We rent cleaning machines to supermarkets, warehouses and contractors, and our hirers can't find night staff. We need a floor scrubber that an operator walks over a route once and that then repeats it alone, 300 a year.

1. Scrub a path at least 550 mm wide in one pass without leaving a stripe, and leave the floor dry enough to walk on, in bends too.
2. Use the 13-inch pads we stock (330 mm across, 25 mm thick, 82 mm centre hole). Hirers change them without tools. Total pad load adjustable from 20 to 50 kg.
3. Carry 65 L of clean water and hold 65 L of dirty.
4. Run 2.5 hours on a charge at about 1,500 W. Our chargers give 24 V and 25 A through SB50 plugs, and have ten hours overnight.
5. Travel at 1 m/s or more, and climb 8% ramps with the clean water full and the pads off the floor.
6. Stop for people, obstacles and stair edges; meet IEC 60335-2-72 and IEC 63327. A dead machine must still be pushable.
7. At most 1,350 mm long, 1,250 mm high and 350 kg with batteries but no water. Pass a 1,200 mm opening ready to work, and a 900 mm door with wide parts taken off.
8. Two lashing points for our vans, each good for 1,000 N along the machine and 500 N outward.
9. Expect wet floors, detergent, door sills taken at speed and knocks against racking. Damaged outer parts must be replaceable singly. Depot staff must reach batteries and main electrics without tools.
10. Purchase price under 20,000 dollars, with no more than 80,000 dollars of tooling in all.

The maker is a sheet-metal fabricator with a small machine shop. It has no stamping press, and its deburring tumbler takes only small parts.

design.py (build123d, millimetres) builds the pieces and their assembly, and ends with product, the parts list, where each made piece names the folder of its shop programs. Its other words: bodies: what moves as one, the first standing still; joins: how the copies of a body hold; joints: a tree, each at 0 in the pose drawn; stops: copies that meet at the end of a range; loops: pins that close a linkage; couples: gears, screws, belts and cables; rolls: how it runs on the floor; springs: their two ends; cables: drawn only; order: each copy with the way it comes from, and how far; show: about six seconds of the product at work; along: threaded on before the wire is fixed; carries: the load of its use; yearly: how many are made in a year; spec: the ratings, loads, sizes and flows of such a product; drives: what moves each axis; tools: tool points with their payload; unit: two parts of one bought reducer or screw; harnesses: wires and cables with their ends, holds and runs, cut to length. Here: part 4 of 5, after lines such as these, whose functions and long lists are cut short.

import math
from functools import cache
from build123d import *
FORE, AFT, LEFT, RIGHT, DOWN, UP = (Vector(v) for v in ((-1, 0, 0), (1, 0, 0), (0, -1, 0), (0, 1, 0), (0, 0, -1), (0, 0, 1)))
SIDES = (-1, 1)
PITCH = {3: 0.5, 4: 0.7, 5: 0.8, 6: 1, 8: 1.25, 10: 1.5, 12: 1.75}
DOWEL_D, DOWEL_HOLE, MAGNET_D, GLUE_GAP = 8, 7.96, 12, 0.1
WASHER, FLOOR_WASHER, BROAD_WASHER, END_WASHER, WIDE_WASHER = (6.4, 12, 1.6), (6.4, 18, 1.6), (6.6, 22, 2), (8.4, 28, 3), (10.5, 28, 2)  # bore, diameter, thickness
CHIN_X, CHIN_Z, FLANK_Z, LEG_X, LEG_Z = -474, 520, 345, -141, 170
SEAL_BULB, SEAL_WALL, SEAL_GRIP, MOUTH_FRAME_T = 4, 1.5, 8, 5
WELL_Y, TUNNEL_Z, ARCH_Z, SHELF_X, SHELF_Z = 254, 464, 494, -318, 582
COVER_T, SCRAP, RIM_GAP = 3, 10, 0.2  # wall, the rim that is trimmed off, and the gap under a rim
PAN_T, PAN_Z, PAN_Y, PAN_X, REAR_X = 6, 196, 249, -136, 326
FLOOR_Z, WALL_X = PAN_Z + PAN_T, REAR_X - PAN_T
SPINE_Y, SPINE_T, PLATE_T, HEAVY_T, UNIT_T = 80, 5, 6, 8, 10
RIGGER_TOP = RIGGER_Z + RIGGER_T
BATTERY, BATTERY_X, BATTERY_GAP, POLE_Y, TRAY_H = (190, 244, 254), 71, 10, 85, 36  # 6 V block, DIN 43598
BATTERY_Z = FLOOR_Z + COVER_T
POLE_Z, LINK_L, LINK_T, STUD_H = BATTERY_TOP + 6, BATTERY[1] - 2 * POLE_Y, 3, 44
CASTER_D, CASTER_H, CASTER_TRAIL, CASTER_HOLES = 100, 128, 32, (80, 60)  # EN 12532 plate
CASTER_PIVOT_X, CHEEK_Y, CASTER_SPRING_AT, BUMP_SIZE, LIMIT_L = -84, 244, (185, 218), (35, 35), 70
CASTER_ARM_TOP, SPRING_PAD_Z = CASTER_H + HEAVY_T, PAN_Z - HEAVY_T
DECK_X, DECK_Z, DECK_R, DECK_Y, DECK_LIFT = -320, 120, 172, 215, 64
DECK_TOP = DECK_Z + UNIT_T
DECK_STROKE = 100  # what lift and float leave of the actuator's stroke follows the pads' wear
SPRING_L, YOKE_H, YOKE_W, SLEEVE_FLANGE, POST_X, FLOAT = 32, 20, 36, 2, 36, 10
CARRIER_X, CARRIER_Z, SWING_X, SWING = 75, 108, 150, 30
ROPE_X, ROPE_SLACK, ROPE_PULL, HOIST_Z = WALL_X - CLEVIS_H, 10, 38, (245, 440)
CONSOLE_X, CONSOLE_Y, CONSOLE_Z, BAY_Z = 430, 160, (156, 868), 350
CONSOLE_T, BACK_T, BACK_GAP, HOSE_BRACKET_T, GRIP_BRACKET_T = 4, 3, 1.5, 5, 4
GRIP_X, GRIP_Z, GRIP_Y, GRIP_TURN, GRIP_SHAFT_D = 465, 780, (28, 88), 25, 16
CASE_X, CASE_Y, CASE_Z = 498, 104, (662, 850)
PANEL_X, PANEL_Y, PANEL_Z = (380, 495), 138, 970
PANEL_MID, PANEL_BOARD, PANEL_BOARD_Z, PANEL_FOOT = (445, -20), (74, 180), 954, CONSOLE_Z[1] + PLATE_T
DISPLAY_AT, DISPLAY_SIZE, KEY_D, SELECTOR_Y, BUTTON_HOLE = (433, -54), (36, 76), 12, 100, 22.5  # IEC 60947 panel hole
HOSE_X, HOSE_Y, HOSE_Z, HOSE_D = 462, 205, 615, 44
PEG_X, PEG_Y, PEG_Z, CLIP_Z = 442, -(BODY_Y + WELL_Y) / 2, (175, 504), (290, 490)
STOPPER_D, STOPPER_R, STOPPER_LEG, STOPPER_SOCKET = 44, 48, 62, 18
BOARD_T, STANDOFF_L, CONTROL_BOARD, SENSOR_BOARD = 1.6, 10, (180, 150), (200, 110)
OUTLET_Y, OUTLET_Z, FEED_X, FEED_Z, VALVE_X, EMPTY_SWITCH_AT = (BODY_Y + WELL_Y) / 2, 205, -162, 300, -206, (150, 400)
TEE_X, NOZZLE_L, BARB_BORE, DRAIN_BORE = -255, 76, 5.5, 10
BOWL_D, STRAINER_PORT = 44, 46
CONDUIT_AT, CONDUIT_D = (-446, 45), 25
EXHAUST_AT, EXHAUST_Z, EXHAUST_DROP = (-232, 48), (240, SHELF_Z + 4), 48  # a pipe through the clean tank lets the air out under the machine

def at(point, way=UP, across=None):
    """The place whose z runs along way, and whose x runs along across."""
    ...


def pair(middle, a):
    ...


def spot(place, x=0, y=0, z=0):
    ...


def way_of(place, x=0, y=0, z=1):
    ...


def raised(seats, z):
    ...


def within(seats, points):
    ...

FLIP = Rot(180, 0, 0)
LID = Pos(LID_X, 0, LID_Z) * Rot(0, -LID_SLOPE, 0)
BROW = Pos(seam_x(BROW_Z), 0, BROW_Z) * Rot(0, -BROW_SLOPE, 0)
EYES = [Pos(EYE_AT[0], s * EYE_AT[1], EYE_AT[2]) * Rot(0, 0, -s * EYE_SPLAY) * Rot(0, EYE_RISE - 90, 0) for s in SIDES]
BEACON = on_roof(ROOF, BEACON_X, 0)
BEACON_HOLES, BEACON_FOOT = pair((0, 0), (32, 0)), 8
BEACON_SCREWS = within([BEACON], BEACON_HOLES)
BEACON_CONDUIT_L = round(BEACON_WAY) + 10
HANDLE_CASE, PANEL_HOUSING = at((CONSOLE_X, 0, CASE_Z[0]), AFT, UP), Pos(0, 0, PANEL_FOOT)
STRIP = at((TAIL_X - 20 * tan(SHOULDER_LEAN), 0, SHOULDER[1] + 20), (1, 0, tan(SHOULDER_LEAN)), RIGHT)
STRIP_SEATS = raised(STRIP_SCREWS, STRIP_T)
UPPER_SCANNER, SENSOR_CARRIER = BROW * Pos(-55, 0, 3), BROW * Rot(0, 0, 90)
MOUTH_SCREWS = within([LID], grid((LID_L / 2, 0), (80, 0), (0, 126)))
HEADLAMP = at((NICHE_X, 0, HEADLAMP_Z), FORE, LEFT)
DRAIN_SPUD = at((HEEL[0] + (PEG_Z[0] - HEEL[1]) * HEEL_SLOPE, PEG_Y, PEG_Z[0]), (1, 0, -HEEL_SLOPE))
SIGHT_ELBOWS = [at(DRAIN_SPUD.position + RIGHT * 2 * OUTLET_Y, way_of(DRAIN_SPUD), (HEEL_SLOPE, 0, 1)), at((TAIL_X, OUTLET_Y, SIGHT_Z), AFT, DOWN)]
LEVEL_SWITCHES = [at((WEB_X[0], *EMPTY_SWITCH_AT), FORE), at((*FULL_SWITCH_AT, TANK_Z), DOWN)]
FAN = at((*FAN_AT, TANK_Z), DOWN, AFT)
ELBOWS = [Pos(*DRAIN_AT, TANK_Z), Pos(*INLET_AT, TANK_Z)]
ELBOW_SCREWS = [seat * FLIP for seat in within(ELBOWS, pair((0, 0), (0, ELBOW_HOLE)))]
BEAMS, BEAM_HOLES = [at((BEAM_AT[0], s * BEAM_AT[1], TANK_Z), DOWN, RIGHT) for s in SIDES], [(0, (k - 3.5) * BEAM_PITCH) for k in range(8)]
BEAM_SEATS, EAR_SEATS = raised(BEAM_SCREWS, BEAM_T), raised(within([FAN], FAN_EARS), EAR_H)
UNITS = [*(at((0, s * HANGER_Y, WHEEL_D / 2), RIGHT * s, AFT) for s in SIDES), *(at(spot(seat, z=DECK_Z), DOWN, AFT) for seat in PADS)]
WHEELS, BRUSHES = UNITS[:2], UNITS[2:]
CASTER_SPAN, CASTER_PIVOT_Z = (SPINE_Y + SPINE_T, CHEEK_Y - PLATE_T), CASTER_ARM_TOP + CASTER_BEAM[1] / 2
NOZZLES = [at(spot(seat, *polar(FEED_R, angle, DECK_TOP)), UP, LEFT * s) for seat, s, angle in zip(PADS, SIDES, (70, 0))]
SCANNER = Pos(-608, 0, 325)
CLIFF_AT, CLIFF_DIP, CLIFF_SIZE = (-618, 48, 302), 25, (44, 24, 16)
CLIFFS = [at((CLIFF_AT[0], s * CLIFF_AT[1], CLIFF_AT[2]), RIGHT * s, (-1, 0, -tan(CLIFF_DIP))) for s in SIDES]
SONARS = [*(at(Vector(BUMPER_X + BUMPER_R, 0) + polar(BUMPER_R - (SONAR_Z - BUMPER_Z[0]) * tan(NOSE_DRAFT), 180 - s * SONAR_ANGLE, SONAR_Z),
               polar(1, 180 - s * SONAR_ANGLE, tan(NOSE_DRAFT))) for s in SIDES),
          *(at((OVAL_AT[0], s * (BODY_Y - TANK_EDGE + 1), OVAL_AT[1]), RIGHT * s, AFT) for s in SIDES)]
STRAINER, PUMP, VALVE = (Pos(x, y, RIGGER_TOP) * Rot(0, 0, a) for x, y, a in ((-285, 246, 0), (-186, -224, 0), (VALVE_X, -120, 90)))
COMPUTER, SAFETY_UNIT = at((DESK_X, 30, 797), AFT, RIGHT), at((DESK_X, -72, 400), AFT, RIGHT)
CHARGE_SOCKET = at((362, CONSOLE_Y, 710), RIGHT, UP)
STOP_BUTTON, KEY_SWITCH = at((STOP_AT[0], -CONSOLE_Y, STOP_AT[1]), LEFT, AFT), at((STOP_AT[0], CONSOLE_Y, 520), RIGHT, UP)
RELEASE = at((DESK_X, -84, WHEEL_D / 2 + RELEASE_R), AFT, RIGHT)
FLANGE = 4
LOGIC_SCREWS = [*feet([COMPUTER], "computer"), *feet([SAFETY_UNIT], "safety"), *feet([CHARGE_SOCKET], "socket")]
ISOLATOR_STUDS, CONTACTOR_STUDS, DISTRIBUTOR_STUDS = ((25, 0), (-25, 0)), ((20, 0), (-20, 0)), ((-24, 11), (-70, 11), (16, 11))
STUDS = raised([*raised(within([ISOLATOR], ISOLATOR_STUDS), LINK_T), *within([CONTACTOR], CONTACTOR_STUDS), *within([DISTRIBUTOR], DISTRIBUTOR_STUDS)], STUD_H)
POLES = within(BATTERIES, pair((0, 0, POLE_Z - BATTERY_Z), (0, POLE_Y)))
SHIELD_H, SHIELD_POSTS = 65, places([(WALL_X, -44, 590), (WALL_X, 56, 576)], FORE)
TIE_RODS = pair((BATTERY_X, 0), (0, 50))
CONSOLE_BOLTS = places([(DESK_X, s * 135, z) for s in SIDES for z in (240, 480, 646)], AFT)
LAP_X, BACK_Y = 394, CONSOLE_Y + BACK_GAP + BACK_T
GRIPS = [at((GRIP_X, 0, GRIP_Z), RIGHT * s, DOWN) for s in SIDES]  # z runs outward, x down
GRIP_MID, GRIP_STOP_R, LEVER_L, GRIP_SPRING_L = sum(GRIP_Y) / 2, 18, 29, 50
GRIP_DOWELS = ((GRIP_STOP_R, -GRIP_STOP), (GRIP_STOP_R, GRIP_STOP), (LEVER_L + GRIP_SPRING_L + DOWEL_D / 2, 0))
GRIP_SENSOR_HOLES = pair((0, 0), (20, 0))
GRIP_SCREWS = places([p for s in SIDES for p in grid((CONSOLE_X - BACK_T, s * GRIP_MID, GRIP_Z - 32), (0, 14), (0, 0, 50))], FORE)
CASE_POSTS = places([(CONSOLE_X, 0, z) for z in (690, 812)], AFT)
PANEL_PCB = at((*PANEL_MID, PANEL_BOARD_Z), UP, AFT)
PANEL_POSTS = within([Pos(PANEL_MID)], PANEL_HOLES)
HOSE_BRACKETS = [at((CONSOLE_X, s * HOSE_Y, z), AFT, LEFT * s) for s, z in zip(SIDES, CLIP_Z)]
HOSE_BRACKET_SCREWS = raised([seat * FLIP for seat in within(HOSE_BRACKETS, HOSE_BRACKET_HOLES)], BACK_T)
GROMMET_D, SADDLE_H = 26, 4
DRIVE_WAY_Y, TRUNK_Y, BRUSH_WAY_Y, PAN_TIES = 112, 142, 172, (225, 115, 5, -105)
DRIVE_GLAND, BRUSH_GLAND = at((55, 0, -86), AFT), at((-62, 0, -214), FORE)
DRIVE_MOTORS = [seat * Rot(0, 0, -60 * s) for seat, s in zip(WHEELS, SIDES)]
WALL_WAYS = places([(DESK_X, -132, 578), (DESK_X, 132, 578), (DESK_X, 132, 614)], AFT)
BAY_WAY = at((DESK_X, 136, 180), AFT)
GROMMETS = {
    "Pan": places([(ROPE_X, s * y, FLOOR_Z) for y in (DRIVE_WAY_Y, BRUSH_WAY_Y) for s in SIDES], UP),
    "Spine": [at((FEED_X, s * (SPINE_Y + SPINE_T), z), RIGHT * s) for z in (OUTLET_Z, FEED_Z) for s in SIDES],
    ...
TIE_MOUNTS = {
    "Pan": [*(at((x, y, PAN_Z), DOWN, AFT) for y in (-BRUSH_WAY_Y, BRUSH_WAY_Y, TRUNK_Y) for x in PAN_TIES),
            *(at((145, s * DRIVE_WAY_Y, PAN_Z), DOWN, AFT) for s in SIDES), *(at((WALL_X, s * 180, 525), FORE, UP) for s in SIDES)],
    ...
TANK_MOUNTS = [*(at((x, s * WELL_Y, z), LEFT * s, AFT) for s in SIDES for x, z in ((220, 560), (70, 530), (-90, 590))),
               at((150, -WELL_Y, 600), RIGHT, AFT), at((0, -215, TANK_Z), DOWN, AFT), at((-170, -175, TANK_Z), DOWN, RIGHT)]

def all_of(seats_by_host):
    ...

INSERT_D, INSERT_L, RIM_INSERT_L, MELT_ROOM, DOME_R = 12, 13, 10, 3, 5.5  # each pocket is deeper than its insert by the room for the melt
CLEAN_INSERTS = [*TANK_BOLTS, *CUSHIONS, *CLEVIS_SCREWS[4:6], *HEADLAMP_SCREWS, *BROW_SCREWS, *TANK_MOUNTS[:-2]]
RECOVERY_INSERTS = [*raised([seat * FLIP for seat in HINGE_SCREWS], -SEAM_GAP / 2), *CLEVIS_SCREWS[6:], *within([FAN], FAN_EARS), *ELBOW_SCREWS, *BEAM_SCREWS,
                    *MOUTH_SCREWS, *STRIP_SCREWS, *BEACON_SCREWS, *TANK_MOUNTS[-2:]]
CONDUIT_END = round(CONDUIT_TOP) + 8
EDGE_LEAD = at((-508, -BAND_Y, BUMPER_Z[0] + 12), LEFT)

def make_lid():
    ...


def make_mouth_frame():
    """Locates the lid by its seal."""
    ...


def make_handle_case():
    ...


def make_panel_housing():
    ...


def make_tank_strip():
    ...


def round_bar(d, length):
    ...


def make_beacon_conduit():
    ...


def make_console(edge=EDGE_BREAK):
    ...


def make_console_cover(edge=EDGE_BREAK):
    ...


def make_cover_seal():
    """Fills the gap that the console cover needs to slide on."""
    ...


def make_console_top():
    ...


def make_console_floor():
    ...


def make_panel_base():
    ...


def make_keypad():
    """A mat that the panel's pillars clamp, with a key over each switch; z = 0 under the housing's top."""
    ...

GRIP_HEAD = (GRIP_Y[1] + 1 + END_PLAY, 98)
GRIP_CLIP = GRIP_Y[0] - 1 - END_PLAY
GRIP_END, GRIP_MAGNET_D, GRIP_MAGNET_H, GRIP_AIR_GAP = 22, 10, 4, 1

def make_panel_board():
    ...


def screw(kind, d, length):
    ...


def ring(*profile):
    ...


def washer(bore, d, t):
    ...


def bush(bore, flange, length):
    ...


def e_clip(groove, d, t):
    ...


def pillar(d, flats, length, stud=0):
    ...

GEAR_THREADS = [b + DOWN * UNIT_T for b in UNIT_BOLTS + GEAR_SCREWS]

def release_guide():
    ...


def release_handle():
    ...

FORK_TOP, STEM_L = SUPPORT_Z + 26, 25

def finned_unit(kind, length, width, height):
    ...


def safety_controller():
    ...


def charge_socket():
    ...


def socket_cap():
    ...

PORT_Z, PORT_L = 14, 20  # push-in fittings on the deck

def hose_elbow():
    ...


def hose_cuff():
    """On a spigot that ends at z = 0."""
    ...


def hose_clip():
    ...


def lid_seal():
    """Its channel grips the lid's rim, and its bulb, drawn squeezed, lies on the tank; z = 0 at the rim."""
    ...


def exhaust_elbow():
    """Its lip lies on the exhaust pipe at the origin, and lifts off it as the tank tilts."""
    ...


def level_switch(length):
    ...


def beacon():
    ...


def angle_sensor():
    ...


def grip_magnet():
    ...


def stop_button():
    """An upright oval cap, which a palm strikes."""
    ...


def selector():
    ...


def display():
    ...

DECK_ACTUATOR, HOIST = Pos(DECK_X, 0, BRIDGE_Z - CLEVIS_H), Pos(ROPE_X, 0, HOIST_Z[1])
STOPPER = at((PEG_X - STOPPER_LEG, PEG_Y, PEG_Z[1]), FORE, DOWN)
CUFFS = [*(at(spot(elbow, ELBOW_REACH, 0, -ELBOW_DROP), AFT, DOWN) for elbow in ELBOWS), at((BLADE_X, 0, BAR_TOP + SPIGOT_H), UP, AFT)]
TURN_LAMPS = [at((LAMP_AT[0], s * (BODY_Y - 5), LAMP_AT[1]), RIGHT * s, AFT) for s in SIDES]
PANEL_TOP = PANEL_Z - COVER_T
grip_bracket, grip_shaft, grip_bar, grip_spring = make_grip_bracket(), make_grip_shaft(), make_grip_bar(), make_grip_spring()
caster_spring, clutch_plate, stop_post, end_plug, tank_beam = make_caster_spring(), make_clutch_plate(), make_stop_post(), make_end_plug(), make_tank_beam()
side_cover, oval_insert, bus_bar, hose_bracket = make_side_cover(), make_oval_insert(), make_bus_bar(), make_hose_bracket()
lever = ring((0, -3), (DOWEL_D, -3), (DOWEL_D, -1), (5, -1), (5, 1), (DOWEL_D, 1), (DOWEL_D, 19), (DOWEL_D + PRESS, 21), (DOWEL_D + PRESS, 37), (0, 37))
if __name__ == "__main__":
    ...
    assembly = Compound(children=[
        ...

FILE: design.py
        Pos(*EXHAUST_AT, EXHAUST_Z[1]) * FLIP * exhaust_elbow(),  # Exhaust elbow-1
        LEVEL_SWITCHES[1] * level_switch(175),  # Full switch-1
        *[seat * hose_elbow() for seat in ELBOWS],  # Hose elbow
        *[seat * hose_cuff() for seat in CUFFS],  # Hose cuff
        *[seat * tank_beam for seat in BEAMS],  # Tank beam
        *[seat * washer(*FLOOR_WASHER) for seat in BEAM_SEATS + EAR_SEATS],  # Floor washer
        *[seat * screw("button", 6, 16) for seat in raised(ELBOW_SCREWS, FLANGE + 1) + raised(BEAM_SEATS, FLOOR_WASHER[2])],  # Floor screw
        *[seat * screw("button", 6, 20) for seat in raised(EAR_SEATS, FLOOR_WASHER[2]) + raised(STRIP_SEATS, WASHER[2])],  # Tank screw
        STRIP * make_tank_strip(),  # Tank strip-1
        BEACON * FLIP * make_beacon_conduit(),  # Beacon conduit-1
        BEACON * beacon(),  # Beacon-1
        *[seat * screw("button", 6, 20) for seat in raised(BEACON_SCREWS, BEACON_FOOT)],  # Beacon screw
        *[seat * washer(*BROAD_WASHER) for seat in raised(MOUTH_SCREWS, MOUTH_FRAME_T)],  # Mouth washer
        LID * make_mouth_frame(),  # Mouth frame-1
        *[seat * screw("button", 6, 20) for seat in raised(MOUTH_SCREWS, MOUTH_FRAME_T + BROAD_WASHER[2])],  # Mouth screw
        LID * Pos(0, 0, SEAL_BULB) * make_lid(),  # Lid-1
        LID * Pos(0, 0, SEAL_BULB) * lid_seal(),  # Lid seal-1

        Pos() * make_console(),  # Console-1
        Pos() * make_console_top(),  # Console top-1
        Pos() * make_console_floor(),  # Console floor-1
        *[seat * screw("button", 6, 10) for seat in CONSOLE_BOLTS],  # Console bolt
        COMPUTER * finned_unit("computer", 150, 90, 45),  # Computer-1
        SAFETY_UNIT * safety_controller(),  # Safety controller-1
        CHARGE_SOCKET * charge_socket(),  # Charge socket-1
        CHARGE_SOCKET * socket_cap(),  # Socket cap-1
        *[seat * screw("button", 4, 8) for seat in raised(LOGIC_SCREWS, FLANGE) + HOSE_BRACKET_SCREWS + GRIP_SCREWS],  # Console screw
        STOP_BUTTON * stop_button(),  # Stop button-1
        *[seat * washer(22, 29, 5) for seat in [*raised([STOP_BUTTON, KEY_SWITCH, RELEASE], -CONSOLE_T - 5), Pos(PANEL_MID[0], SELECTOR_Y, PANEL_TOP - 5)]],  # Ring nut
        KEY_SWITCH * selector(),  # Key switch-1
        RELEASE * release_guide(),  # Release guide-1
        RELEASE * release_handle(),  # Release handle-1
        *[at((LAP_X, s * CONSOLE_Y), RIGHT * s, FORE * s) * make_cover_seal() for s in SIDES],  # Cover seal
        Pos() * make_console_cover(),  # Console cover-1
        *[seat * hose_bracket for seat in HOSE_BRACKETS],  # Hose bracket
        *[seat * hose_clip() for seat in raised(HOSE_BRACKETS, HOSE_BRACKET_T)],  # Hose clip
        Pos(HOSE_X, -HOSE_Y, CLIP_Z[0]) * ring((0, -65), (48, -65, 10), (48, -12), (HOSE_D, -12), (HOSE_D, 25), (32, 25), (32, -55), (0, -55)),  # Drain cuff-1
        *[Pos(GRIP_X, s * GRIP_MID, GRIP_Z) * grip_bracket for s in SIDES],  # Grip bracket
        *[seat * screw("button", 5, 8) for seat in raised([s * FLIP for s in CASE_POSTS], BACK_T) + raised(CASE_POSTS, CASE_X - CONSOLE_X)],  # Handle screw
        *[seat * at((0, 0, z), UP * s) * bush(16, 24, 8) for seat in GRIPS for s, z in zip(SIDES, GRIP_Y)],  # Grip bush
        *[seat * grip_shaft for seat in GRIPS],  # Grip shaft
        *[seat * e_clip(12, 23, 1.3) for seat in raised(GRIPS, GRIP_CLIP - 1.3)],  # Grip clip
        *[seat * at((LEVER_L, 0, GRIP_MID), FORE) * lever for seat in GRIPS],  # Grip lever
        *[seat * round_bar(DOWEL_D, 60) for seat in raised(within(GRIPS, GRIP_DOWELS), GRIP_Y[0])],  # Grip dowel
        *[seat * at((LEVER_L, 0, GRIP_MID), AFT) * grip_spring for seat in GRIPS],  # Grip spring
        *[seat * grip_magnet() for seat in raised(GRIPS, GRIP_END)],  # Grip magnet
        *[seat * angle_sensor() for seat in raised(GRIPS, GRIP_Y[0])],  # Grip sensor
        *[seat * FLIP * screw("button", 3, 6) for seat in raised(within(GRIPS, GRIP_SENSOR_HOLES), GRIP_Y[0] - 3)],  # Sensor screw
        *[seat * pillar(5, 8, CASE_X - CONSOLE_X - COVER_T) for seat in CASE_POSTS],  # Case pillar
        HANDLE_CASE * make_handle_case(),  # Handle case-1
        *[seat * grip_bar for seat in GRIPS],  # Grip bar
        *[seat * ring((GRIP_SHAFT_D, 107), (40, 107), (40, 111), (29, 114), (32, 165, 300), (29, 220, 5), (0, 220), (0, 215), (GRIP_SHAFT_D, 215)) for seat in GRIPS],  # Grip
        Pos() * make_panel_base(),  # Panel base-1
        *[seat * pillar(3, 5.5, PANEL_BOARD_Z - PANEL_FOOT, PLATE_T) for seat in raised(PANEL_POSTS, PANEL_FOOT)],  # Long pillar
        PANEL_PCB * make_panel_board(),  # Panel board-1
        *[seat * pillar(3, 5.5, 10, 6) for seat in raised(PANEL_POSTS, PANEL_BOARD_Z + BOARD_T)],  # Short pillar
        Pos(0, 0, PANEL_TOP) * make_keypad(),  # Keypad-1
        Pos(0, 0, PANEL_TOP) * display(),  # Display-1
        Pos(PANEL_MID[0], SELECTOR_Y, PANEL_Z) * selector(),  # Selector-1
        PANEL_HOUSING * make_panel_housing(),  # Panel housing-1
        *[seat * screw("button", 3, 10) for seat in raised(PANEL_POSTS, PANEL_Z)],  # Panel screw
    ])



def copies(name, first=1, last=None):
    return [f"{name}-{k}" for k in range(first, (last or first) + 1)]


def each(k, *names):
    return [f"{name}-{k}" for name in names]


def hosted(name, seats_by_host):
    """Each copy with its place and the copy that carries it."""
    found = [(seat, f"{host}-{2 - k % 2 if host == 'Spine' else 1}") for host, seats in seats_by_host.items() for k, seat in enumerate(seats, 1)]
    return [(f"{name}-{k}", *entry) for k, entry in enumerate(found, 1)]


def plug(on, by, point, out, row=None, **more):
    return {"on": on, "by": by, "at": Vector(point), "out": Vector(out).normalized(), **({"row": row} if row else {}), **more}


def lead(on, place, by="lead"):
    return plug(on, by, place.position, way_of(place))


def socket(board, ref):
    return {"board": f"{board} board-1", "ref": ref}


def tied(host, k, d):
    """A tie round a bundle of diameter d, on a mount of the host."""
    seat = TANK_MOUNTS[k] if host == "Tank" else TIE_MOUNTS[host][k]
    mount = f"Stud mount-{k + 1}" if host == "Tank" else f"Tie mount-{all_of(TIE_MOUNTS).index(seat) + 1}"
    return {"tie": mount, "at": spot(seat, z=SADDLE_H + d / 2), "along": way_of(seat, 1, 0, 0)}


def pan_ties(row, d):
    return {f"p{n}": tied("Pan", len(PAN_TIES) * row + n, d) for n in range(len(PAN_TIES))}


def fork(point, along):
    return {"at": Vector(point), "along": along}


def through(grommet, way=1):
    """Two points that lead a run through a grommet, along its z or against it."""
    return [spot(grommet, z=way * z - 3) for z in (-12, 12)]


def covered(cover, *via):
    return {"via": list(via), "cover": cover}


def colour(net, pin):
    return "red" if net[0] == "+" else "black" if net == "GND" else ("white", "yellow", "blue", "green", "brown", "grey", "orange", "violet")[pin % 8]


def harness(name, after, ends, holds, runs, *links, cables=()):
    """A link is (source, load, nets, wire, amps); the source's pins are taken in turn."""
    wires, taken = [], dict.fromkeys(ends, 0)
    for source, load, nets, size, amps in links:
        for net in nets.split():
            taken[source] += 1
            taken[load] += 1
            wires.append([net, f"{source}.{taken[source]}", f"{load}.{taken[load]}", f"{size} {colour(net, taken[source])}", amps])
    return {"name": name, "after": after, "ends": ends, "holds": holds, "runs": runs, "wires": wires, "cables": list(cables)}


def battery_lead(name, net, ends, *way):
    lugs = {key: plug(on, "ring M8", seat.position, out, way_of(seat)) for key, (on, seat, out) in zip("ab", ends)}
    return harness(name, "Main fuse-1", lugs, {}, [["a", *way, "b"]], ("a", "b", net, "50 mm2 flex", 94))


def hose(name, after, d, ends, *way, look="black"):
    fittings = {key: plug(on, "fitting", point, out) for key, (on, point, out) in zip("ab", ends)}
    return harness(name, after, fittings, {}, [["a", *way, "b"]], cables=[{"kind": f"{look} PU hose, bore {4 if d == 6 else d - 4}", "d": d, "from": "a", "to": "b"}])


WALL_GROMMETS = [copy for copy, seat, _ in hosted("Grommet", GROMMETS) if seat in WALL_WAYS]
WIRED = WALL_GROMMETS[-1]
BOX_X, PLUG_X, DRIVER_Z = WALL_X - STUD_H + 6, 298, (330, 430)
SIGNAL, MOTOR = "AWG24", "AWG22"
GUARDS = "CANH CANL EDGE_A EDGE_B OSSD1 OSSD2 FIELD1 FIELD2 DROP_L DROP_R"
UNDER_PAN = ["p0", 113, "p1", 113, "p2", 113, "p3"]
PORT_LEVEL, DECK_PORT = FEED_Z + 8, DECK_TOP + PORT_Z


def side_harnesses(k, s):
    side, i, hand = ("Left", "Right")[k - 1], k - 1, "LR"[k - 1]
    driver, rigger = f"Motor driver-{k}", f"{side} outrigger"
    phases = [(f"{phase}_{hand}", "black", 10) for phase in "UVW"]
    signals = [*((f"BRAKE_{pole}_{hand}", "red", 0.5) for pole in "AB"), *((f"{pin}_{hand}", "white", 0.05) for pin in ("ENC_5V", "ENC_0V", "ENC_A", "ENC_B", "ENC_Z", "RELEASED"))]
    extra = {"hoist": plug("Squeegee actuator-1", "lead", (305, -20, 390), LEFT)} if s < 0 else {"coil": plug("Contactor-1", "Micro-Fit 2x2", (300, 14, 642), UP, LEFT)}
    edge = {"edge": plug("Safety edge-1", "M8 3", EDGE_LEAD.position, RIGHT)} if s < 0 else {}
    foot = spot(GROMMETS["Bulkhead"][3 + i], z=-20)
    return [
        harness(f"{side} feed", "Bus bar-3", {"box": plug("Distributor-1", "XT90", (PLUG_X - 4, 10 + s * 95, 513), RIGHT * s, UP), "driver": plug(driver, "XT90", (PLUG_X - 4, s * 155, DRIVER_Z[1]), UP, RIGHT * s)},
                {}, [["box", (95, 80)[i], "driver"]], ("box", "driver", f"+DRIVE_{hand} GND", "AWG8 flex", 33)),
        harness(f"{side} drive", "Bus bar-3",
                {"power": plug(driver, "M12 power 4", (PLUG_X + 2, s * DRIVE_WAY_Y, DRIVER_Z[0]), DOWN), "signal": plug(driver, "M12 8", (PLUG_X + 2, s * (DRIVE_WAY_Y + 24), DRIVER_Z[0]), DOWN),
                 "motor": lead(f"Drive motor-{k}", DRIVE_MOTORS[i] * DRIVE_GLAND)},
                {"tie": tied("Pan", i - 4, 11)}, [[end, length, *through(GROMMETS["Pan"][i], -1), "tie"] for end, length in (("power", 255), ("signal", 265))] + [["tie", 135, "motor"]],
                cables=[{"kind": f"{kind} screened servo cable", "d": d, "from": end, "to": "motor", "cores": [[net, str(n), str(first + n), *core] for n, (net, *core) in enumerate(cores, 1)]}
                        for kind, d, end, first, cores in (("3x1.5", 7, "power", 0, phases), ("8x0.25", 5.5, "signal", len(phases), signals))]),
        harness(f"{side} brush", "Bus bar-3", {"driver": plug(driver, "Powerpole 2", (PLUG_X, s * BRUSH_WAY_Y, DRIVER_Z[0]), DOWN, RIGHT), "motor": lead(f"Brush motor-{k}", BRUSHES[i] * BRUSH_GLAND)},
                {**pan_ties(i, 10), **{f"r{n}": tied(rigger, n, 10) for n in range(2)}},
                [covered("braid", "driver", 210, *through(GROMMETS["Pan"][2 + i], -1), *UNDER_PAN, (230, 205)[i], (FEED_X - 10, s * 185, 185), "r0", (115, 140)[i], "r1",
                         (340, 325)[i], *through(GROMMETS[rigger][0]), *(((-450, -205, 360), (-400, -170, 380)), ((-475, 212, 365), (-480, 175, 385)))[i], "motor")], ("driver", "motor", f"+BRUSH_{hand} BRUSH_{hand}", "AWG10 flex", 23)),
        harness(f"{side} well", WIRED,
                {"board": socket("Control", f"J{k + 1}"), "lamp": plug(f"Turn lamp-{k}", "lead", spot(TURN_LAMPS[i], 45, 0, -26), LEFT * s), "sonar": lead(f"Sonar-{k + 2}", SONARS[k + 1] * Pos(0, 0, -22) * FLIP),
                 "driver": plug(driver, "M8 3", (PLUG_X + 6, s * 195, DRIVER_Z[1]), UP), **extra},
                {"wall": tied("Pan", i - 2, 6), "y": fork((296, s * 132, 578), FORE), **{f"t{n}": tied("Tank", 3 * i + n, 4) for n in range(3)}},
                [["board", 110, *through(WALL_WAYS[i], -1), "y", 85, "wall", 70, "driver"], ["y", 155, "t0", 160, "t1", 180, "t2", 110, "lamp"], ["t1", 115, (20, s * 249, 490), "sonar"],
                 ["wall", 225, (313, -120, 460), (308, -55, 420), "hoist"] if s < 0 else ["y", 170, (285, 85, 620), (300, 45, 660), "coil"]],
                ("board", "lamp", f"+24S TURN_{hand}", SIGNAL, 0.1), ("board", "sonar", f"+24S GND FLANK_{hand}", SIGNAL, 0.05), ("board", "driver", "CANH CANL GND", SIGNAL, 0.05),
                ("board", "hoist", "HOIST_A HOIST_B", MOTOR, 1.5) if s < 0 else ("board", "coil", "READY COIL +24S CLOSED", SIGNAL, 0.4)),
        harness(f"{side} foot", "Cover screw-2",
                {"board": socket("Sensor", f"J{k + 3}"), "sonar": lead(f"Sonar-{k}", SONARS[i] * Pos(0, 0, -22) * FLIP, "M8 4"),
                 "cliff": lead(f"Cliff sensor-{k}", CLIFFS[i] * Pos(0, 0, CLIFF_SIZE[2])), **edge},
                {"tie": tied("Bulkhead", i, 5), **({"y": fork(foot, DOWN)} if edge else {})},
                [["board", 130, "tie", (115, 220)[i], spot(GROMMETS["Bulkhead"][3 + i], z=8), *(("y", 105) if edge else (foot,)), (-578, s * 140, 145), "sonar"], ["board", 130, (-615, s * 85, 350), "cliff"],
                 *([["y", 230, (-560, -170, 120), (-520, -240, 85), "edge"]] if edge else [])],
                ("board", "sonar", f"+24F GND NOSE_{hand}", SIGNAL, 0.05), ("board", "cliff", f"+24F GND DROP_{hand}", SIGNAL, 0.05), *([("board", "edge", "EDGE_A EDGE_B", SIGNAL, 0.01)] if edge else [])),
        hose(f"{side} nozzle hose", "Water tee-1", 6, [("Water tee-1", (TEE_X, s * PORT_L, DECK_PORT), RIGHT * s), (f"Nozzle-{k}", spot(NOZZLES[i], PORT_L, 0, PORT_Z), LEFT * s)], (59, 131)[i]),
        battery_lead(f"{side} link", f"CELLS_{hand}", [(f"Battery-{(1, 4)[i]}", POLES[(1, 6)[i]], FORE), (f"Battery-{k + 1}", POLES[(2, 5)[i]], AFT)], 185),
    ]


def eye_way(eye):
    return [spot(eye, z=-24) + way_of(BROW, x, 0, 0) for x in (10, 36)]


HARNESSES = [
    *side_harnesses(1, -1), *side_harnesses(2, 1),
    battery_lead("Battery plus", "+PACK", [("Battery-1", POLES[0], LEFT), ("Isolator-1", STUDS[0], DOWN)], 235, (200, -105, 480), (262, -130, 540)),
    battery_lead("Battery minus", "GND", [("Battery-4", POLES[7], (1, 1, 0)), ("Distributor-1", STUDS[5], DOWN)], 145, (240, 80, 474)),
    harness("Logic", WIRED, {"board": socket("Control", "J1"), "box": plug("Distributor-1", "Mini-Fit 2x2", (300, 78, 563), UP, RIGHT)}, {},
            [["board", 195, *through(WALL_WAYS[2], -1), (290, 110, 620), "box"]], ("board", "box", "+BATT GND +24M", "AWG16", 7), ("board", "box", "FAN", MOTOR, 0.1)),
    harness("Key", "Board screw-12", {"board": socket("Control", "J9"), "key": lead("Key switch-1", KEY_SWITCH * Pos(0, 0, -45) * FLIP, "screw")}, {},
            [["board", 135, "key"]], ("board", "key", "+BATT +24V KEY_HAND", "AWG16", 3)),
    harness("Charge", WIRED, {"box": plug("Distributor-1", "XT90", (BOX_X, 45, 510), FORE, RIGHT, fitted_in_place=True), "socket": lead("Charge socket-1", CHARGE_SOCKET * Pos(0, 0, -30) * FLIP)}, {},
            [["box", 420, (228, 75, 545), (250, 132, 610), *through(WALL_WAYS[2]), (385, 115, 645), (375, 95, 695), "socket"]], ("box", "socket", "+CHARGE GND", "6 mm2 flex", 25)),
    harness("Charge lock", WIRED, {"board": socket("Control", "J10"), "socket": plug("Charge socket-1", "lead", spot(CHARGE_SOCKET, -20.5, -5, -18), DOWN)}, {},
            [["board", 100, "socket"]], ("board", "socket", "SAFE READY", SIGNAL, 0.4)),
    harness("Suction", "Pin clip-8",
            {"box": plug("Distributor-1", "XT90", (BOX_X, -62, 548), FORE, RIGHT, keyed="blue label"), "board": socket("Control", "J11"), "beacon": lead("Beacon-1", BEACON * FLIP, "M8 3"),
             "motor": plug("Suction motor-1", "lead", spot(FAN, 0, 46, 110), LEFT), "switch": lead("Full switch-1", LEVEL_SWITCHES[1] * Pos(0, 0, 12))},
            {"low": tied("Tank", 6, 10), "high": tied("Tank", 7, 10), "front": tied("Tank", 8, 3)},
            [covered("sleeve", "board", 320, *through(WALL_WAYS[0], -1), (285, -160, 570), (215, -230, 590), "low"),
             covered("braid", "box", 255, (222, -85, 560), (200, -200, 590), "low", 270, (80, -215, 545), (50, -190, 600), "high"),
             ["high", 250, (-60, -185, 615), "motor"], ["high", 175, (-20, -185, 640), (50, -165, 630), "switch"],
             ["high", 200, "front", 600, (-170, -145, 632), (-170, -70, 630), *(spot(BEACON, z=z - BEACON_CONDUIT_L) for z in (-20, 20)), "beacon"]],
            ("box", "motor", "+SUCTION GND", "4 mm2 flex", 21), ("board", "switch", "+24S FULL", SIGNAL + " flex", 0.01), ("board", "beacon", "+24S BEACON", SIGNAL + " flex", 0.15)),
    harness("Trunk", WIRED,
            {"feed": socket("Control", "J4"), "fed": socket("Sensor", "J1"), "control": socket("Control", "J12"), "sensor": socket("Sensor", "J8"),
             "computer": plug("Computer-1", "RJ45", spot(COMPUTER, 60, -45, 19), DOWN, RIGHT), "scanner": plug("Nose scanner-1", "lead", spot(SCANNER, 24, 38, -16), RIGHT)},
            {"c0": tied("Console", 0, 10), "c1": tied("Console", 1, 5), **pan_ties(2, 10), **{f"r{n}": tied("Right outrigger", 2 + n, 10) for n in range(2)},
             "y": fork(spot(GROMMETS["Bulkhead"][2], z=-20), FORE)},
            [["feed", 115, "c0"], ["control", 135, "c0"], ["computer", 60, "c1", 230, "c0"], ["y", 90, "fed"], ["y", 85, "sensor"], ["y", 145, (-612, 115, 330), "scanner"],
             covered("braid", "c0", 435, *through(GROMMETS["Console floor"][0], -1), (378, 135, 230), *through(BAY_WAY, -1), *UNDER_PAN, 215, (FEED_X - 10, 120, 185), "r0", 150, "r1",
                     240, *through(GROMMETS["Right outrigger"][1]), spot(GROMMETS["Bulkhead"][2], z=12), "y")],
            ("feed", "fed", "+24F GND", MOTOR, 1.1), ("feed", "fed", "+24M GND", "AWG18", 3.4), ("control", "sensor", GUARDS, SIGNAL, 0.05),
            cables=[{"kind": "Cat6 patch cable", "d": 4.5, "from": "computer", "to": "scanner", "amps": 0.1}]),
    harness("Head lamp", "Lamp screw-2", {"board": socket("Sensor", "J2"), "lamp": plug("Head lamp-1", "lead", spot(HEADLAMP, 0, -25, 12), DOWN)}, {}, [["board", 90, "lamp"]], ("board", "lamp", "+24F LAMP", SIGNAL, 0.25)),
    harness("Nose scanner", "Scanner screw-4", {"board": socket("Sensor", "J3"), "scanner": plug("Nose scanner-1", "lead", spot(SCANNER, 24, -38, -16), LEFT)}, {},
            [["board", 115, (-592, -62, 345), "scanner"]], ("board", "scanner", "+24F GND OSSD1 OSSD2 FIELD1 FIELD2", SIGNAL, 0.25)),
    harness("Water and lift", "Board screw-6",
            {"board": socket("Sensor", "J6"), "pump": plug("Pump-1", "lead", (VALVE_X, PUMP.position.Y + 8, FEED_Z + 26), UP), "valve": plug("Valve-1", "lead", (VALVE_X, -120, PORT_LEVEL + 46), UP),
             "jack": plug("Deck actuator-1", "lead", spot(DECK_ACTUATOR, -20, 0, -50), FORE)},
            {"tie": tied("Spine", 0, 7)},
            [covered("braid", "board", 325, *through(GROMMETS["Bulkhead"][0]), "tie"), ["tie", 180, (-225, -95, 415), "valve"], ["tie", 290, (-215, -98, 428), (-203, -180, 390), "pump"], ["tie", 200, (-385, -80, 425), (-385, -30, 410), "jack"]],
            ("board", "pump", "+24M PUMP", MOTOR, 0.65), ("board", "valve", "+24M VALVE", MOTOR, 0.2), ("board", "jack", "DECK_A DECK_B", MOTOR, 2.5), ("board", "jack", "+3V3 HEIGHT GND", SIGNAL, 0.01)),
    harness("Brow", "Brow screw-2",
            {"board": {**socket("Sensor", "J7"), "fitted_in_place": True}, "empty": lead("Empty switch-1", LEVEL_SWITCHES[0] * Pos(0, 0, 12), "M8 3"),
             **{f"eye{k}": lead(f"Eye sonar-{k}", eye * Pos(0, 0, -14) * FLIP, "JST PH 3") for k, eye in enumerate(EYES, 1)}, "scanner": plug("Upper scanner-1", "lead", spot(UPPER_SCANNER, 0, 24, 20), RIGHT)},
            {"y": fork((-510, 115, 450), AFT), "top": fork((*CONDUIT_AT, CONDUIT_END + 8), UP), "tie": tied("Spine", 1, 3)},
            [["board", 130, *through(GROMMETS["Bulkhead"][1]), "y", 200, "tie", 120, "empty"], covered("sleeve", "y", 507, (*CONDUIT_AT, TUNNEL_Z - 15), (*CONDUIT_AT, TUNNEL_Z + 20), "top"), ["top", 38, "scanner"],
             ["top", 205, spot(BROW, -20, 20, 22), spot(BROW, -22, -40, 18), *eye_way(EYES[0])[::-1], "eye1"], ["top", 105, *eye_way(EYES[1])[::-1], "eye2"]],
            ("board", "empty", "+24F EMPTY", SIGNAL, 0.01), ("board", "eye1", "+24F GND EYE_L", SIGNAL, 0.05), ("board", "eye2", "+24F GND EYE_R", SIGNAL, 0.05), ("board", "scanner", "+24F GND TX RX", SIGNAL, 0.2)),
    harness("Stop circuit", f"Tie mount-{len(all_of(TIE_MOUNTS))}",
            {"board": socket("Control", "J5"), "safety": plug("Safety controller-1", "pluggable 3.81 14", spot(SAFETY_UNIT, 14, 22.5, 35), UP, RIGHT),
             "stop": plug("Safety controller-1", "pluggable 3.81 4", spot(SAFETY_UNIT, -30, 22.5, 35), UP, RIGHT), "button": lead("Stop button-1", STOP_BUTTON * Pos(0, 0, -42) * FLIP, "screw")},
            {"high": tied("Console", 2, 4), "low": tied("Console", 3, 4)}, [["board", 110, "safety"], ["stop", 80, "low", 190, "high", 65, "button"]],
            ("board", "safety", f"+24S GND SAFE HAND {GUARDS}", SIGNAL, 0.4), ("stop", "button", "S11 S12 S21 S22", SIGNAL, 0.05)),
    harness("Computer", "Board screw-12", {"board": socket("Control", "J6"), "computer": plug("Computer-1", "Micro-Fit 2x2", spot(COMPUTER, 25, -45, 32), DOWN, RIGHT)}, {},
            [covered("twisted", "board", 110, "computer")], ("board", "computer", "+24S GND CANH CANL", MOTOR, 0.9)),
    harness("Grips", WIRED, {"board": socket("Control", "J7"), **{f"grip{k}": plug(f"Grip sensor-{k}", "JST PH 3", spot(GRIPS[k - 1], 15.5, 0, 16.5), DOWN, AFT, after="@handle") for k in (1, 2)}},
            {"y": fork(spot(GROMMETS["Console cover"][0], z=10), AFT)}, [["board", 185, (390, -50, 660), (395, -20, 720), "y", 44, "grip1"], ["y", 44, "grip2"]],
            ("board", "grip1", "+3V3 GRIP_L GND", SIGNAL, 0.02), ("board", "grip2", "+3V3 GRIP_R GND", SIGNAL, 0.02)),
    harness("Panel", "Short pillar-6", {"control": socket("Control", "J8"), "panel": socket("Panel", "J1")}, {},
            [covered("sleeve", "control", 325, (390, 15, 720), *through(GROMMETS["Panel base"][0]), "panel")], ("control", "panel", "+3V3 GND SDA SCL KEYED", SIGNAL, 0.1)),
    harness("Display", "Short pillar-6", {"board": socket("Panel", "J2"), "display": plug("Display-1", "JST SH 4", (DISPLAY_AT[0], -95, PANEL_TOP - 3), LEFT, AFT)}, {},
            [["board", 85, (436, -105, 925), (436, -120, 950), "display"]], ("board", "display", "+3V3 GND SDA SCL", "AWG28", 0.05)),
    harness("Selector", "Short pillar-6", {"board": socket("Panel", "J3"), "selector": plug("Selector-1", "JST XH 3", (PANEL_MID[0], SELECTOR_Y, PANEL_Z - 45), DOWN, AFT)}, {},
            [["board", 100, (445, 75, 893), "selector"]], ("board", "selector", "TEACH GND PLAY", SIGNAL, 0.01)),
    hose("Balance hose", "Cushion bolt-2", 14, [("Outlet elbow-1", (FEED_X, 24 - OUTLET_Y, OUTLET_Z), RIGHT), ("Outlet tee-1", (FEED_X, OUTLET_Y - 24, OUTLET_Z), LEFT)], 512),
    hose("Outlet hose", "Cushion bolt-2", 14, [("Outlet tee-1", (FEED_X, OUTLET_Y, OUTLET_Z + 24), UP), ("Strainer-1", spot(STRAINER, STRAINER_PORT, 0, FEED_Z - RIGGER_TOP), AFT)], 132),
    hose("Pump hose", "Unit screw-6", 14, [("Strainer-1", spot(STRAINER, 0, -STRAINER_PORT, FEED_Z - RIGGER_TOP), LEFT), ("Pump-1", (FEED_X, -184, FEED_Z), RIGHT)], 465,
         *through(GROMMETS["Spine"][3], -1), *through(GROMMETS["Spine"][2])),
    hose("Valve hose", "Unit screw-6", 6, [("Pump-1", (VALVE_X, -184, PORT_LEVEL), RIGHT), ("Valve-1", (VALVE_X, -146, PORT_LEVEL), LEFT)], 38),
    hose("Deck hose", "Unit screw-6", 6, [("Valve-1", (VALVE_X, -94, PORT_LEVEL), RIGHT), ("Water tee-1", (TEE_X, 0, DECK_PORT + PORT_L), UP)], 230, (-225, -15, 290)),
    hose("Clean drain hose", "Stopper elbow-1", 18, [("Drain spud-1", spot(DRAIN_SPUD, z=24), way_of(DRAIN_SPUD)), ("Stopper elbow-1", spot(STOPPER, STOPPER_LEG, 0, -STOPPER_LEG), DOWN)], 357, (418, PEG_Y, 215)),
    hose("Sight hose", "Stopper elbow-1", 14, [(f"Sight elbow-{k}", spot(seat, 24, 0, LEG_X - FEED_X), way_of(seat, 1, 0, 0)) for k, seat in enumerate(SIGHT_ELBOWS, 1)], 410, look="clear"),
]


# Product

def put(names, way=UP, travel=80):
    return {"put": [names] if isinstance(names, str) else names, "from": Vector(way).normalized(), "travel": travel}


def put_by(names, *path):
    return {"put": [names] if isinstance(names, str) else names, "path": path}


def put_on(name, seats, first=1, travel=40):
    """Copies that come in along the z of their places, one step for each direction."""
    ways = {}
    for k, seat in enumerate(seats, first):
        ways.setdefault(tuple(round(v, 5) + 0 for v in way_of(seat)), []).append(f"{name}-{k}")
    return [put(names, way, travel) for way, names in ways.items()]


def fitted(name, seats_by_host, *hosts):
    """The steps that put the grommets or tie mounts of some pieces."""
    return [put(copy, way_of(seat), 25) for copy, seat, host in hosted(name, seats_by_host) if host.split("-")[0] in hosts and seat not in WALL_WAYS]


def group(name, first, *steps):
    return {"group": name, "steps": [{"put": [first]}, *steps]}


def joined(how, host, *names):
    return [[name, host, how] for name in names]

def made(material, finish, *names, **more):
    return {name: {"folder": name.lower().replace(" ", "_"), "material": material, "finish": finish, **more} for name in names}


def bought(what, grams, finish=None, material=None, threads=None, **more):
    return {"bought": what, "grams": grams, "finish": finish or BLACK, **({"material": material} if material else {}), **({"threads": threads} if threads else {}), **more}


def thread(d, points, way, length, male=False, pitch=None):
    return [{"male": male, "d": d, "pitch": pitch or PITCH[d], "from": Vector(p), "to": Vector(p) + way * length} for p in points]


def hinge(name, on, moves, point, axis, limits=None, **more):
    return {"name": name, "type": "hinge", "on": on, "moves": moves, "at": Vector(point), "axis": axis, **({"range": limits} if limits else {}), **more}


def slide(*words, **more):
    return {**hinge(*words, **more), "type": "slide"}


def bearing_unit(k, **more):
    out = way_of(UNITS[k - 1])
    return [group(f"spindle {k}", f"Spindle-{k}", put(each(k, "Inner ring", "Outer ring"), -out, 60), put(f"Bearing spacer-{k}", out, 100),
                  put(each(k, "Ribbed ring", "Roller ring"), out, 90)),
            group(f"unit {k}", f"Bearing housing-{k}", put(f"Lip seal-{k}", -out, 60), put(f"@spindle {k}", -out, 110), put(f"Seal sleeve-{k}", out, 70), put(copies("Key", 2 * k - 1, 2 * k), AFT, 60)),
            put(f"@unit {k}", out, 150) | more, put(copies("Flange bolt", 4 * k - 3, 4 * k), out, 90)]


def caster_arm(k):
    return each(k, "Caster arm", "Caster beam", "Caster tube") + copies("Pivot bush", 2 * k + 9, 2 * k + 10)


def hub_steps(k, hub):
    return [put(name, way_of(UNITS[k - 1])) for name in (hub, f"End washer-{k}", f"End bolt-{k}")]


def gearmotor(kind, k):
    return each(k, f"{kind} gearbox", f"{kind} output", f"{kind} motor", f"{kind} rotor", *(("Brake", "Brake lever", "Encoder") if kind == "Drive" else ()))


def trios(k, *names):
    return [copy for name in names for copy in copies(name, 3 * k - 2, 3 * k)]


def turning(k):
    return [*each(k, "Spindle", "Seal sleeve", "End washer", "End bolt", "Inner ring", "Ribbed ring"), *copies("Key", 2 * k - 1, 2 * k)]


def grip_unit(k, out):
    return group(f"grip {k}", f"Grip bracket-{k}", put(f"Grip bush-{2 * k - 1}", -out, 20), put(f"Grip bush-{2 * k}", out, 20), put(f"Grip shaft-{k}", out), put(f"Grip clip-{k}"),
                 put(f"Grip lever-{k}", DOWN, 100), put(copies("Grip dowel", 3 * k - 2, 3 * k), out), put(f"Grip spring-{k}", AFT), put(f"Grip magnet-{k}", -out),
                 put(f"Grip sensor-{k}", -out), put(copies("Sensor screw", 2 * k - 1, 2 * k), -out))


def caster_turn(d, z, face):
    """The turn at which a face of a caster arm, given by its height, meets the rim of a round stop at height z on the spring's axis."""
    run, drop = CASTER_SPRING_AT[0] + d / 2 - CASTER_PIVOT_X, CASTER_PIVOT_Z - z
    return math.degrees(math.asin((CASTER_PIVOT_Z - face) / math.hypot(run, drop)) - math.atan2(drop, run))


WHITE, BLACK, SMOKE, POWDER, RUBBER = "#e9e9ec plastic", "#1d1e23 plastic", "#25242e plastic", "#1b1c21 paint", "black rubber"
RUSTLESS, LOCKED = {"material": "stainless steel 304", "finish": "stainless steel"}, "A2 with locking patch"
HANDS = ((1, "left"), (2, "right"))
CASTER_NAMES = ("left caster", "right caster", "nose caster")
DRIVE_RATIO, BRUSH_RATIO = 28, 12
DRIVE = f"planetary gearbox {DRIVE_RATIO}:1 with brushless motor 24 V 250 W 3000 rpm, spring brake 2 Nm with monitored release lever, and encoder, IP65"
BRUSH = f"planetary gearbox {BRUSH_RATIO}:1 with permanent-magnet motor 24 V 450 W 2640 rpm"
DECK_JACK = f"linear actuator 24 V 750 N, stroke {DECK_STROKE}, self-locking, with bushed eyes, end switches and potentiometer"
SQUEEGEE_JACK = "linear actuator 24 V 300 N, stroke 50, self-locking, with bushed eyes and end switches"
CASTER, SUPPORT, GAS_STAY = "swivel castor 100 x 30, 150 kg, polyurethane", "fixed castor 40 x 17 with stem M8", "gas spring 8/20 with eyes 10, 200 N"
WHEEL = "drive wheel 200 x 50, 400 kg, polyurethane tread on a cast aluminium disc, bore 20 H7 with keyway DIN 6885"
PULL_HANDLE = "twist-to-lock T-handle for wire ropes, stroke 20, guide M22"
ROLLER_BEARING = "cylindrical roller bearing NJ 204"
CARRIER_TURN = math.degrees(math.asin(ROPE_PULL / (ROPE_X - CARRIER_X)))
CASTER_TRAVEL = [caster_turn(WIDE_WASHER[1], SPRING_PAD_Z - LIMIT_L + WIDE_WASHER[2], CASTER_H), caster_turn(BUMP_SIZE[0], SPRING_PAD_Z - BUMP_SIZE[1], CASTER_ARM_TOP)]
LIFTED = {"deck lift": DECK_LIFT + FLOAT, "deck float": -FLOAT, "squeegee lift": ROPE_PULL}
INSERTS = len(CLEAN_INSERTS), len(CLEAN_INSERTS + RECOVERY_INSERTS)

product = {
    "name": "Autonomous floor scrubber",
    "yearly": 300,
    "pieces": {
        **made("HDPE", WHITE, "Clean tank", "Recovery tank"),
        **made("HDPE", BLACK, "Conduit", "Beacon conduit", "Drain peg", "Inlet pipe", "Fan pipe", "Exhaust pipe", "Pad driver", "Tank strip"),
        **made("PC", SMOKE, "Lid", "Sensor hood"),
        **made("ABS", BLACK, "Nose cover", "Bumper", "Side cover", "Lamp bezel", "Deck hood", "Handle case", "Panel housing", "Battery tray", "Mouth frame", "Stud shield"),
        **made("PA12", BLACK, "Sensor carrier"),
        **made("PP", BLACK, "Debris basket"),
        **made("mild steel S235", POWDER, "Pan", threads=thread(8, [rod + UP * PAN_Z for rod in TIE_RODS], UP, PAN_T)),
        **made("mild steel S235", POWDER, "Spine", "Hanger", "Cross beam", "Caster cheek", "Lug plate", "Spring pad", "Caster arm", "Caster beam", "Caster tube", "Nose caster bracket", "Bulkhead", "Left outrigger", "Right outrigger",
               "Bridge", "Tank bracket", "Left cradle", "Right cradle", "Deck plate", "Deck lug", "Deck arm", "Arm tube", "Carrier", "Stop post", "Swing arm", "Swing hub", "Scanner bracket", "Battery bar", "Tank beam", "Hose bracket", "Support tab"),
        **made("steel DC01", POWDER, "Console", "Console top", "Console floor", "Console cover", "Panel base"),
        **made("mild steel S235", "zinc steel", "Tie down lug", "Clevis", "Grip bracket"),
        **made("stainless steel 303", "stainless steel", "Seal sleeve", "Frame pin", "Deck pin", "Clevis pin", "Caster pin"),
        **made("stainless steel 430", "stainless steel", "Clutch plate"),
        **made("stainless steel 420", "stainless steel", "Spindle"),
        **made("stainless steel 420", "stainless steel", "Grip shaft", threads=thread(10, [(0, 0, GRIP_HEAD[1])], DOWN, 18)),
        **made("stainless steel 303", "stainless steel", "Grip bar", threads=thread(10, [(0, 0, GRIP_HEAD[1] - 3)], DOWN, 12, True)),
        **made("stainless steel 304", "stainless steel", "Front strap", "Rear strap"),
        **made("aluminium 6061-T6", "aluminium", "Bearing housing", "Bearing spacer", "Brush hub", "Yoke", "Spigot"),
        **made("aluminium A356", "#3a3530 paint", "Squeegee bar"),
        **made("acetal (POM)", "white plastic", "Guide roller", "Guide sleeve", "Pad holder"),
        **made("acetal (POM)", BLACK, "End plug"),
        **made("rubber NR", "#6b553c rubber", "Front blade", "Rear blade"),
        **made("rubber EPDM", RUBBER, "Skirt", "Oval insert"),
        **made("foam", RUBBER, "Fan gasket", "Cover seal"),
        **made("silicone", "grey rubber", "Keypad"),
        **made("copper", "copper", "Bus bar"),
        **made("stainless steel 304", "stainless steel", "Deck spring", "Grip spring", "Centring spring"),
        **made("spring steel", POWDER, "Caster spring"),
        **made("FR4", "green plastic", "Control board", "Sensor board", "Panel board"),
        **{name: {"bought": f"{what} {LOCKED}", **RUSTLESS} for what, names in {
            "ISO4762 M6x30": ["Flange bolt"], "ISO4017 M8x20": ["End bolt"], "ISO4762 M8x12": ["Caster bolt"], "ISO10642 M6x35": ["Pad screw"],
            "ISO4762 M6x20": ["Tank bolt", "Gearbox screw"], "ISO4762 M4x10": ["Unit screw"], "ISO4017 M8x16": ["Terminal bolt"], "ISO10642 M6x12": ["Hinge screw"], "ISO10642 M6x16": ["Lug bolt"], "ISO4762 M6x25": ["Cushion bolt"],
            "ISO7380 M6x10": ["Clevis screw", "Console bolt"], "ISO7380 M6x12": ["Stay screw", "Hood screw"], "ISO4017 M5x65": ["Blade bolt"], "ISO7380 M6x16": ["Tab screw", "Brow screw", "Floor screw"],
            "ISO7380 M6x20": ["Tank screw", "Mouth screw", "Beacon screw"], "ISO7380 M5x8": ["Scanner screw", "Handle screw"], "ISO7380 M3x6": ["Board screw", "Sensor screw"], "ISO7380 M4x8": ["Console screw"],
            "ISO7380 M3x10": ["Panel screw"], "ISO4762 M8x25": ["Plug screw"], "ISO7380 M4x20": ["Cliff screw"]}.items() for name in names},
        **{name: {"bought": f"ISO7380 {size} {LOCKED}", "finish": "blackened steel"} for name, size in (("Cover screw", "M5x8"), ("Post screw", "M5x12"), ("Lamp screw", "M6x70"))},
        **{name: {"bought": what, **RUSTLESS} for what, names in {
            "RIVET 4x6": ["Skirt rivet"], "ISO7040 M8": ["Support nut", "Tie rod nut"], "ISO4035 M8": ["Setting nut"], "ISO4032 M12": ["Pivot nut"],
            "ISO7089 M6": ["Washer"], "DIN315 M5": ["Wing nut"], "ROD M8x290": ["Tie rod"], "DIN6799 8": ["Pin clip"], "DIN6799 12": ["Grip clip"], "ISO2338 8x60": ["Grip dowel"],
            "ISO2338 8x18": ["Drive pin"], "STANDOFF M3x10": ["Standoff"]}.items() for name in names},
        "Hub magnet": {"bought": "MAGNET 12x10"},
        "Hood magnet": {"bought": "MAGNET 12x3"},
        **dict.fromkeys(("Inner ring", "Outer ring"), {"bought": "BEARING 6204"}),
        "Ribbed ring": bought(ROLLER_BEARING, 30, "steel"), "Roller ring": bought(ROLLER_BEARING, 80, "steel"),
        "Hand screw": bought("captive panel screw M4 with knurled knob 12 and press-in sleeve 7, stainless", 9, "stainless steel", "stainless steel 304", thread(4, [(0, 0, -BACK_T)], DOWN, 5, True)),
        "Key": bought("parallel key DIN 6885 A 6x6x25", 7, "steel", "steel C45"),
        "Lip seal": bought("shaft seal DIN 3760 25x35x7", 6, RUBBER, "rubber NBR"),
        "End washer": bought("washer DIN 440 8.4x28x3, stainless", 13, "stainless steel", "stainless steel 304"),
        **dict.fromkeys(("Post washer", "Limit washer"), bought("wide washer 10.5x28x2, stainless", 8, "stainless steel", "stainless steel 304")),
        **dict.fromkeys(("Mouth washer", "Hood washer", "Tank washer"), bought("washer DIN 440 6.6x22x2, stainless", 5, "stainless steel", "stainless steel 304")),
        "Floor washer": bought("washer ISO 7093 6.4x18x1.6, stainless", 3, "stainless steel", "stainless steel 304"),
        "Keeper": bought("self-adhesive steel disc 14x1.5 for magnets", 2, "zinc steel", "mild steel S235"),
        **{name: bought(f"shoulder screw ISO 7379 {size} M{d}, stainless, with locking patch", grams, "stainless steel", "stainless steel 304", thread(d, [(0, 0)], DOWN, reach, True))
           for name, size, d, reach, grams in (("Spring post", "10x90", 8, 13, 69), ("Limit screw", "10x70", 8, 13, 57), ("Roller screw", "10x40", 8, 13, 38), ("Swing pivot", "16x50", 12, 18, 130))},
        "Eye bolt": bought("eye bolt M6, stainless, with locking patch", 12, "stainless steel", "stainless steel 304", thread(6, [(0, 0)], DOWN, HEAVY_T, True)),
        "Star knob": bought("star knob 44 with stud M8x20", 35, threads=thread(8, [(0, 0)], DOWN, 20, True)),
        "Swing buffer": bought("rubber sleeve 20x26x20", 5, RUBBER, "rubber NR"),
        "Bump rubber": bought("hollow rubber buffer 35x35, bore 10", 36, RUBBER, "rubber NR"),
        "Tank cushion": bought("rubber washer 6.6x26x5", 3, RUBBER, "rubber EPDM"),
        "Lid seal": bought("hollow edge seal for a 3 mm rim, vulcanised to a ring", 70, RUBBER, "rubber EPDM"),
        "Pole boot": bought("insulating boot for a battery terminal M8", 16, RUBBER, "rubber EPDM"),
        "Socket cap": bought("dust cap for SB50", 5, RUBBER, "rubber EPDM"),
        "Pivot bush": bought("flanged polymer bush 10x12x7", 1, "grey plastic", "acetal (POM)"),
        **dict.fromkeys(("Swing bush", "Grip bush"), bought("flanged polymer bush 16x18x9", 1, "grey plastic", "acetal (POM)")),
        **dict.fromkeys(("Grip lever", "Spring pin"), bought("grooved pin with spring neck DIN 1469 8x40, stainless", 15, "stainless steel", "stainless steel 303")),
        **{name: bought(f"knurled brass heat-set insert M6x{length}, {INSERT_D} across", grams, "brass", "brass C360", thread(6, [(0, 0, -1.8)], DOWN, length - 1.8))
           for name, length, grams in (("Insert", INSERT_L, 9), ("Rim insert", RIM_INSERT_L, 7))},
        "Case pillar": bought("hexagon spacer M5x65", 22, "zinc steel", "free-cutting steel 11SMnPb30", thread(5, [(0, 0), (0, 0, 53.5)], UP, 11.5)),
        "Shield pillar": bought("nylon hexagon spacer M4x65, male and female", 4, "white plastic", "PA6", thread(4, [(0, 0)], DOWN, PAN_T, True) + thread(4, [(0, 0, SHIELD_H)], DOWN, 9.2)),
        "Long pillar": bought("hexagon spacer M3x80, male and female", 16, "brass", "brass C360", thread(3, [(0, 0)], DOWN, PLATE_T, True) + thread(3, [(0, 0, PANEL_BOARD_Z - PANEL_FOOT)], DOWN, 6.9)),
        "Short pillar": bought("hexagon spacer M3x10, male and female", 2, "brass", "brass C360", thread(3, [(0, 0)], DOWN, 6, True) + thread(3, [(0, 0, 10)], DOWN, 6.9)),
        "Grommet": bought("ribbed sleeve grommet 26/21", 3, RUBBER, "rubber EPDM"),
        "Tie mount": bought("self-adhesive cable tie mount 18x18", 0.6, material="PA6"),
        "Stud mount": bought("cable tie mount 18x18 with stud M6", 1, material="PA6", threads=thread(6, [(0, 0)], DOWN, 10, True)),
        "Lower leaf": bought("loose-pin butt hinge 120, outer leaf, stainless", 90, "blackened steel", "stainless steel 304"),
        "Upper leaf": bought("loose-pin butt hinge 120, inner leaf, stainless", 90, "blackened steel", "stainless steel 304"),
        "Hinge pin": bought("knurled hinge pin 5x120, stainless", 18, "stainless steel", "stainless steel 304"),
        "Tank rest": bought("nylon wear pad 120x32x4", 17, material="PA6"),
        "Stay tube": bought(GAS_STAY, 210, POWDER), "Stay rod": bought(GAS_STAY, 130, "chrome"),
        "Wheel hub": bought(WHEEL, 1250, "#56606e paint", "aluminium A380"), "Tyre": bought(WHEEL, 630, "#47505e rubber", "TPU"),
        "Caster plate": bought(CASTER, 280, "zinc steel"), "Caster fork": bought(CASTER, 330, "blackened steel"), "Caster wheel": bought(CASTER, 240, "#33363c plastic"),
        "Support fork": bought(SUPPORT, 60, "blackened steel", threads=thread(8, [(0, 0, FORK_TOP)], UP, STEM_L, True)), "Support wheel": bought(SUPPORT, 20),
        "Drive gearbox": bought(DRIVE, 2100, "blackened steel", threads=thread(6, GEAR_THREADS, DOWN, 11)), "Drive output": bought(DRIVE, 280, "steel"),
        "Drive motor": bought(DRIVE, 1800, POWDER), "Drive rotor": bought(DRIVE, 650, "steel"), "Brake": bought(DRIVE, 590, "blackened steel"),
        "Brake lever": bought(DRIVE, 60, "zinc steel"), "Encoder": bought(DRIVE, 60),
        "Brush gearbox": bought(BRUSH, 1900, POWDER, threads=thread(6, GEAR_THREADS, DOWN, 11)), "Brush output": bought(BRUSH, 280, "steel"),
        "Brush motor": bought(BRUSH, 3400, POWDER), "Brush rotor": bought(BRUSH, 2100, "copper"),
        "Deck actuator": bought(DECK_JACK, 1100, "aluminium"), "Deck actuator rod": bought(DECK_JACK, 200, "stainless steel"),
        "Squeegee actuator": bought(SQUEEGEE_JACK, 950, "aluminium"), "Squeegee actuator rod": bought(SQUEEGEE_JACK, 150, "stainless steel"),
        "Floor pad": bought("red floor pad 330 x 25", 95, "#6e2c28 plastic", "felt"),
        "Hook facing": bought("hook facing for 13 inch pad drivers, for hot-plate welding", 45, material="HDPE"),
        "Battery": bought("gel traction battery 6 V 200 Ah, 244x190x275", 31000, "#8b8f94 plastic", threads=thread(8, pair((0, 0, POLE_Z - BATTERY_Z), (0, POLE_Y)), DOWN, 18)),
        "Main fuse": bought("bolt-on traction fuse 100 A 48 V, tags M8 at 74", 60, "white plastic"),
        "Isolator": bought("battery isolator switch 200 A 48 V", 170, "#b3202c plastic", threads=thread(8, [(*s, STUD_H + LINK_T) for s in ISOLATOR_STUDS], DOWN, 18)),
        "Contactor": bought("DC contactor 150 A, coil 24 V", 420, threads=thread(8, [(*s, STUD_H) for s in CONTACTOR_STUDS], DOWN, 18)),
        "Distributor": bought("fuse and relay box 24 V: fuses 40, 40, 30, 25, 10 and 5 A, suction relay 40 A", 650, threads=thread(8, [(*s, STUD_H) for s in DISTRIBUTOR_STUDS], DOWN, 18)),
        "Motor driver": bought("two-channel motor driver 24 V: brushless 15 A (30 peak), brushed 25 A (50 peak), brake output, CAN", 620, "aluminium"),
        "Computer": bought("fanless navigation computer 24 V 20 W, Ethernet, CAN", 800, "aluminium"),
        "Safety controller": bought("configurable safety controller 24 V, ten safe inputs, relay output, two field outputs, CAN", 220, "#d9b520 plastic"),
        "Charge socket": bought("charging socket SB50 50 A with panel flange and an auxiliary contact that the plug opens", 70, "#55585e plastic"),
        "Stop button": bought("emergency stop button 22 mm, oval palm cap 54 x 88, pull to release, two NC contacts", 95, "#b3202c plastic", threads=thread(22, [(0, 0)], DOWN, 14, True, 1)),
        "Key switch": bought("key switch 22 mm, 24 V 10 A, three positions: off, automatic, hand", 50, threads=thread(22, [(0, 0)], DOWN, 14, True, 1)),
        "Selector": bought("selector switch 22 mm, three positions", 45, threads=thread(22, [(0, 0)], DOWN, 14, True, 1)),
        "Release guide": bought(PULL_HANDLE, 60, "zinc steel", threads=thread(22, [(0, 0)], DOWN, 24, True, 1)), "Release handle": bought(PULL_HANDLE, 40, "#b3202c plastic"),
        "Ring nut": bought("ring nut M22x1", 2, threads=thread(22, [(0, 0)], UP, 5, pitch=1)),
        "Display": bought("graphic LCD module 76x36, 3.3 V, I2C", 25, "#7f98a8 plastic", "glass"),
        "Grip sensor": bought("Hall angle sensor 3.3 V for a shaft magnet, air gap 0.5 to 2", 25),
        "Grip magnet": bought("diametric sensor magnet in an aluminium holder 10x4 with stem 6x6", 2, "aluminium"),
        "Grip": bought("rubber grip 16 x 113", 70, RUBBER, "rubber EPDM"),
        "Nose scanner": bought("safety laser scanner 24 V 6 W, 270 degrees, switched fields, Ethernet", 600, threads=thread(5, pair((0, 0), (0, 26)), DOWN, 8)),
        "Upper scanner": bought("laser scanner 24 V 4 W, serial", 130),
        "Sonar": bought("ultrasonic sensor 18 mm 24 V in a rubber sleeve", 25),
        "Eye sonar": bought("ultrasonic sensor 43 mm 24 V", 19),
        "Cliff sensor": bought("time-of-flight floor-drop sensor 24 V, range 1.5 m, on while it sees the floor", 30),
        "Safety edge": bought("self-adhesive safety edge 24 x 10 with 8k2 end resistor", 190, RUBBER, "rubber EPDM"),
        "Head lamp": bought("LED head lamp 24 V 6 W", 240, "#cfe0f5 plastic"),
        "Turn lamp": bought("amber LED turn lamp 24 V 2 W, grommet mount", 70, "#b9633c plastic"),
        "Lamp grommet": bought("ribbed rubber mounting grommet 135 x 44", 30, RUBBER, "rubber EPDM"),
        "Beacon": bought("red LED beacon 24 V 3 W with sealing foot", 110, "#c8242b plastic"),
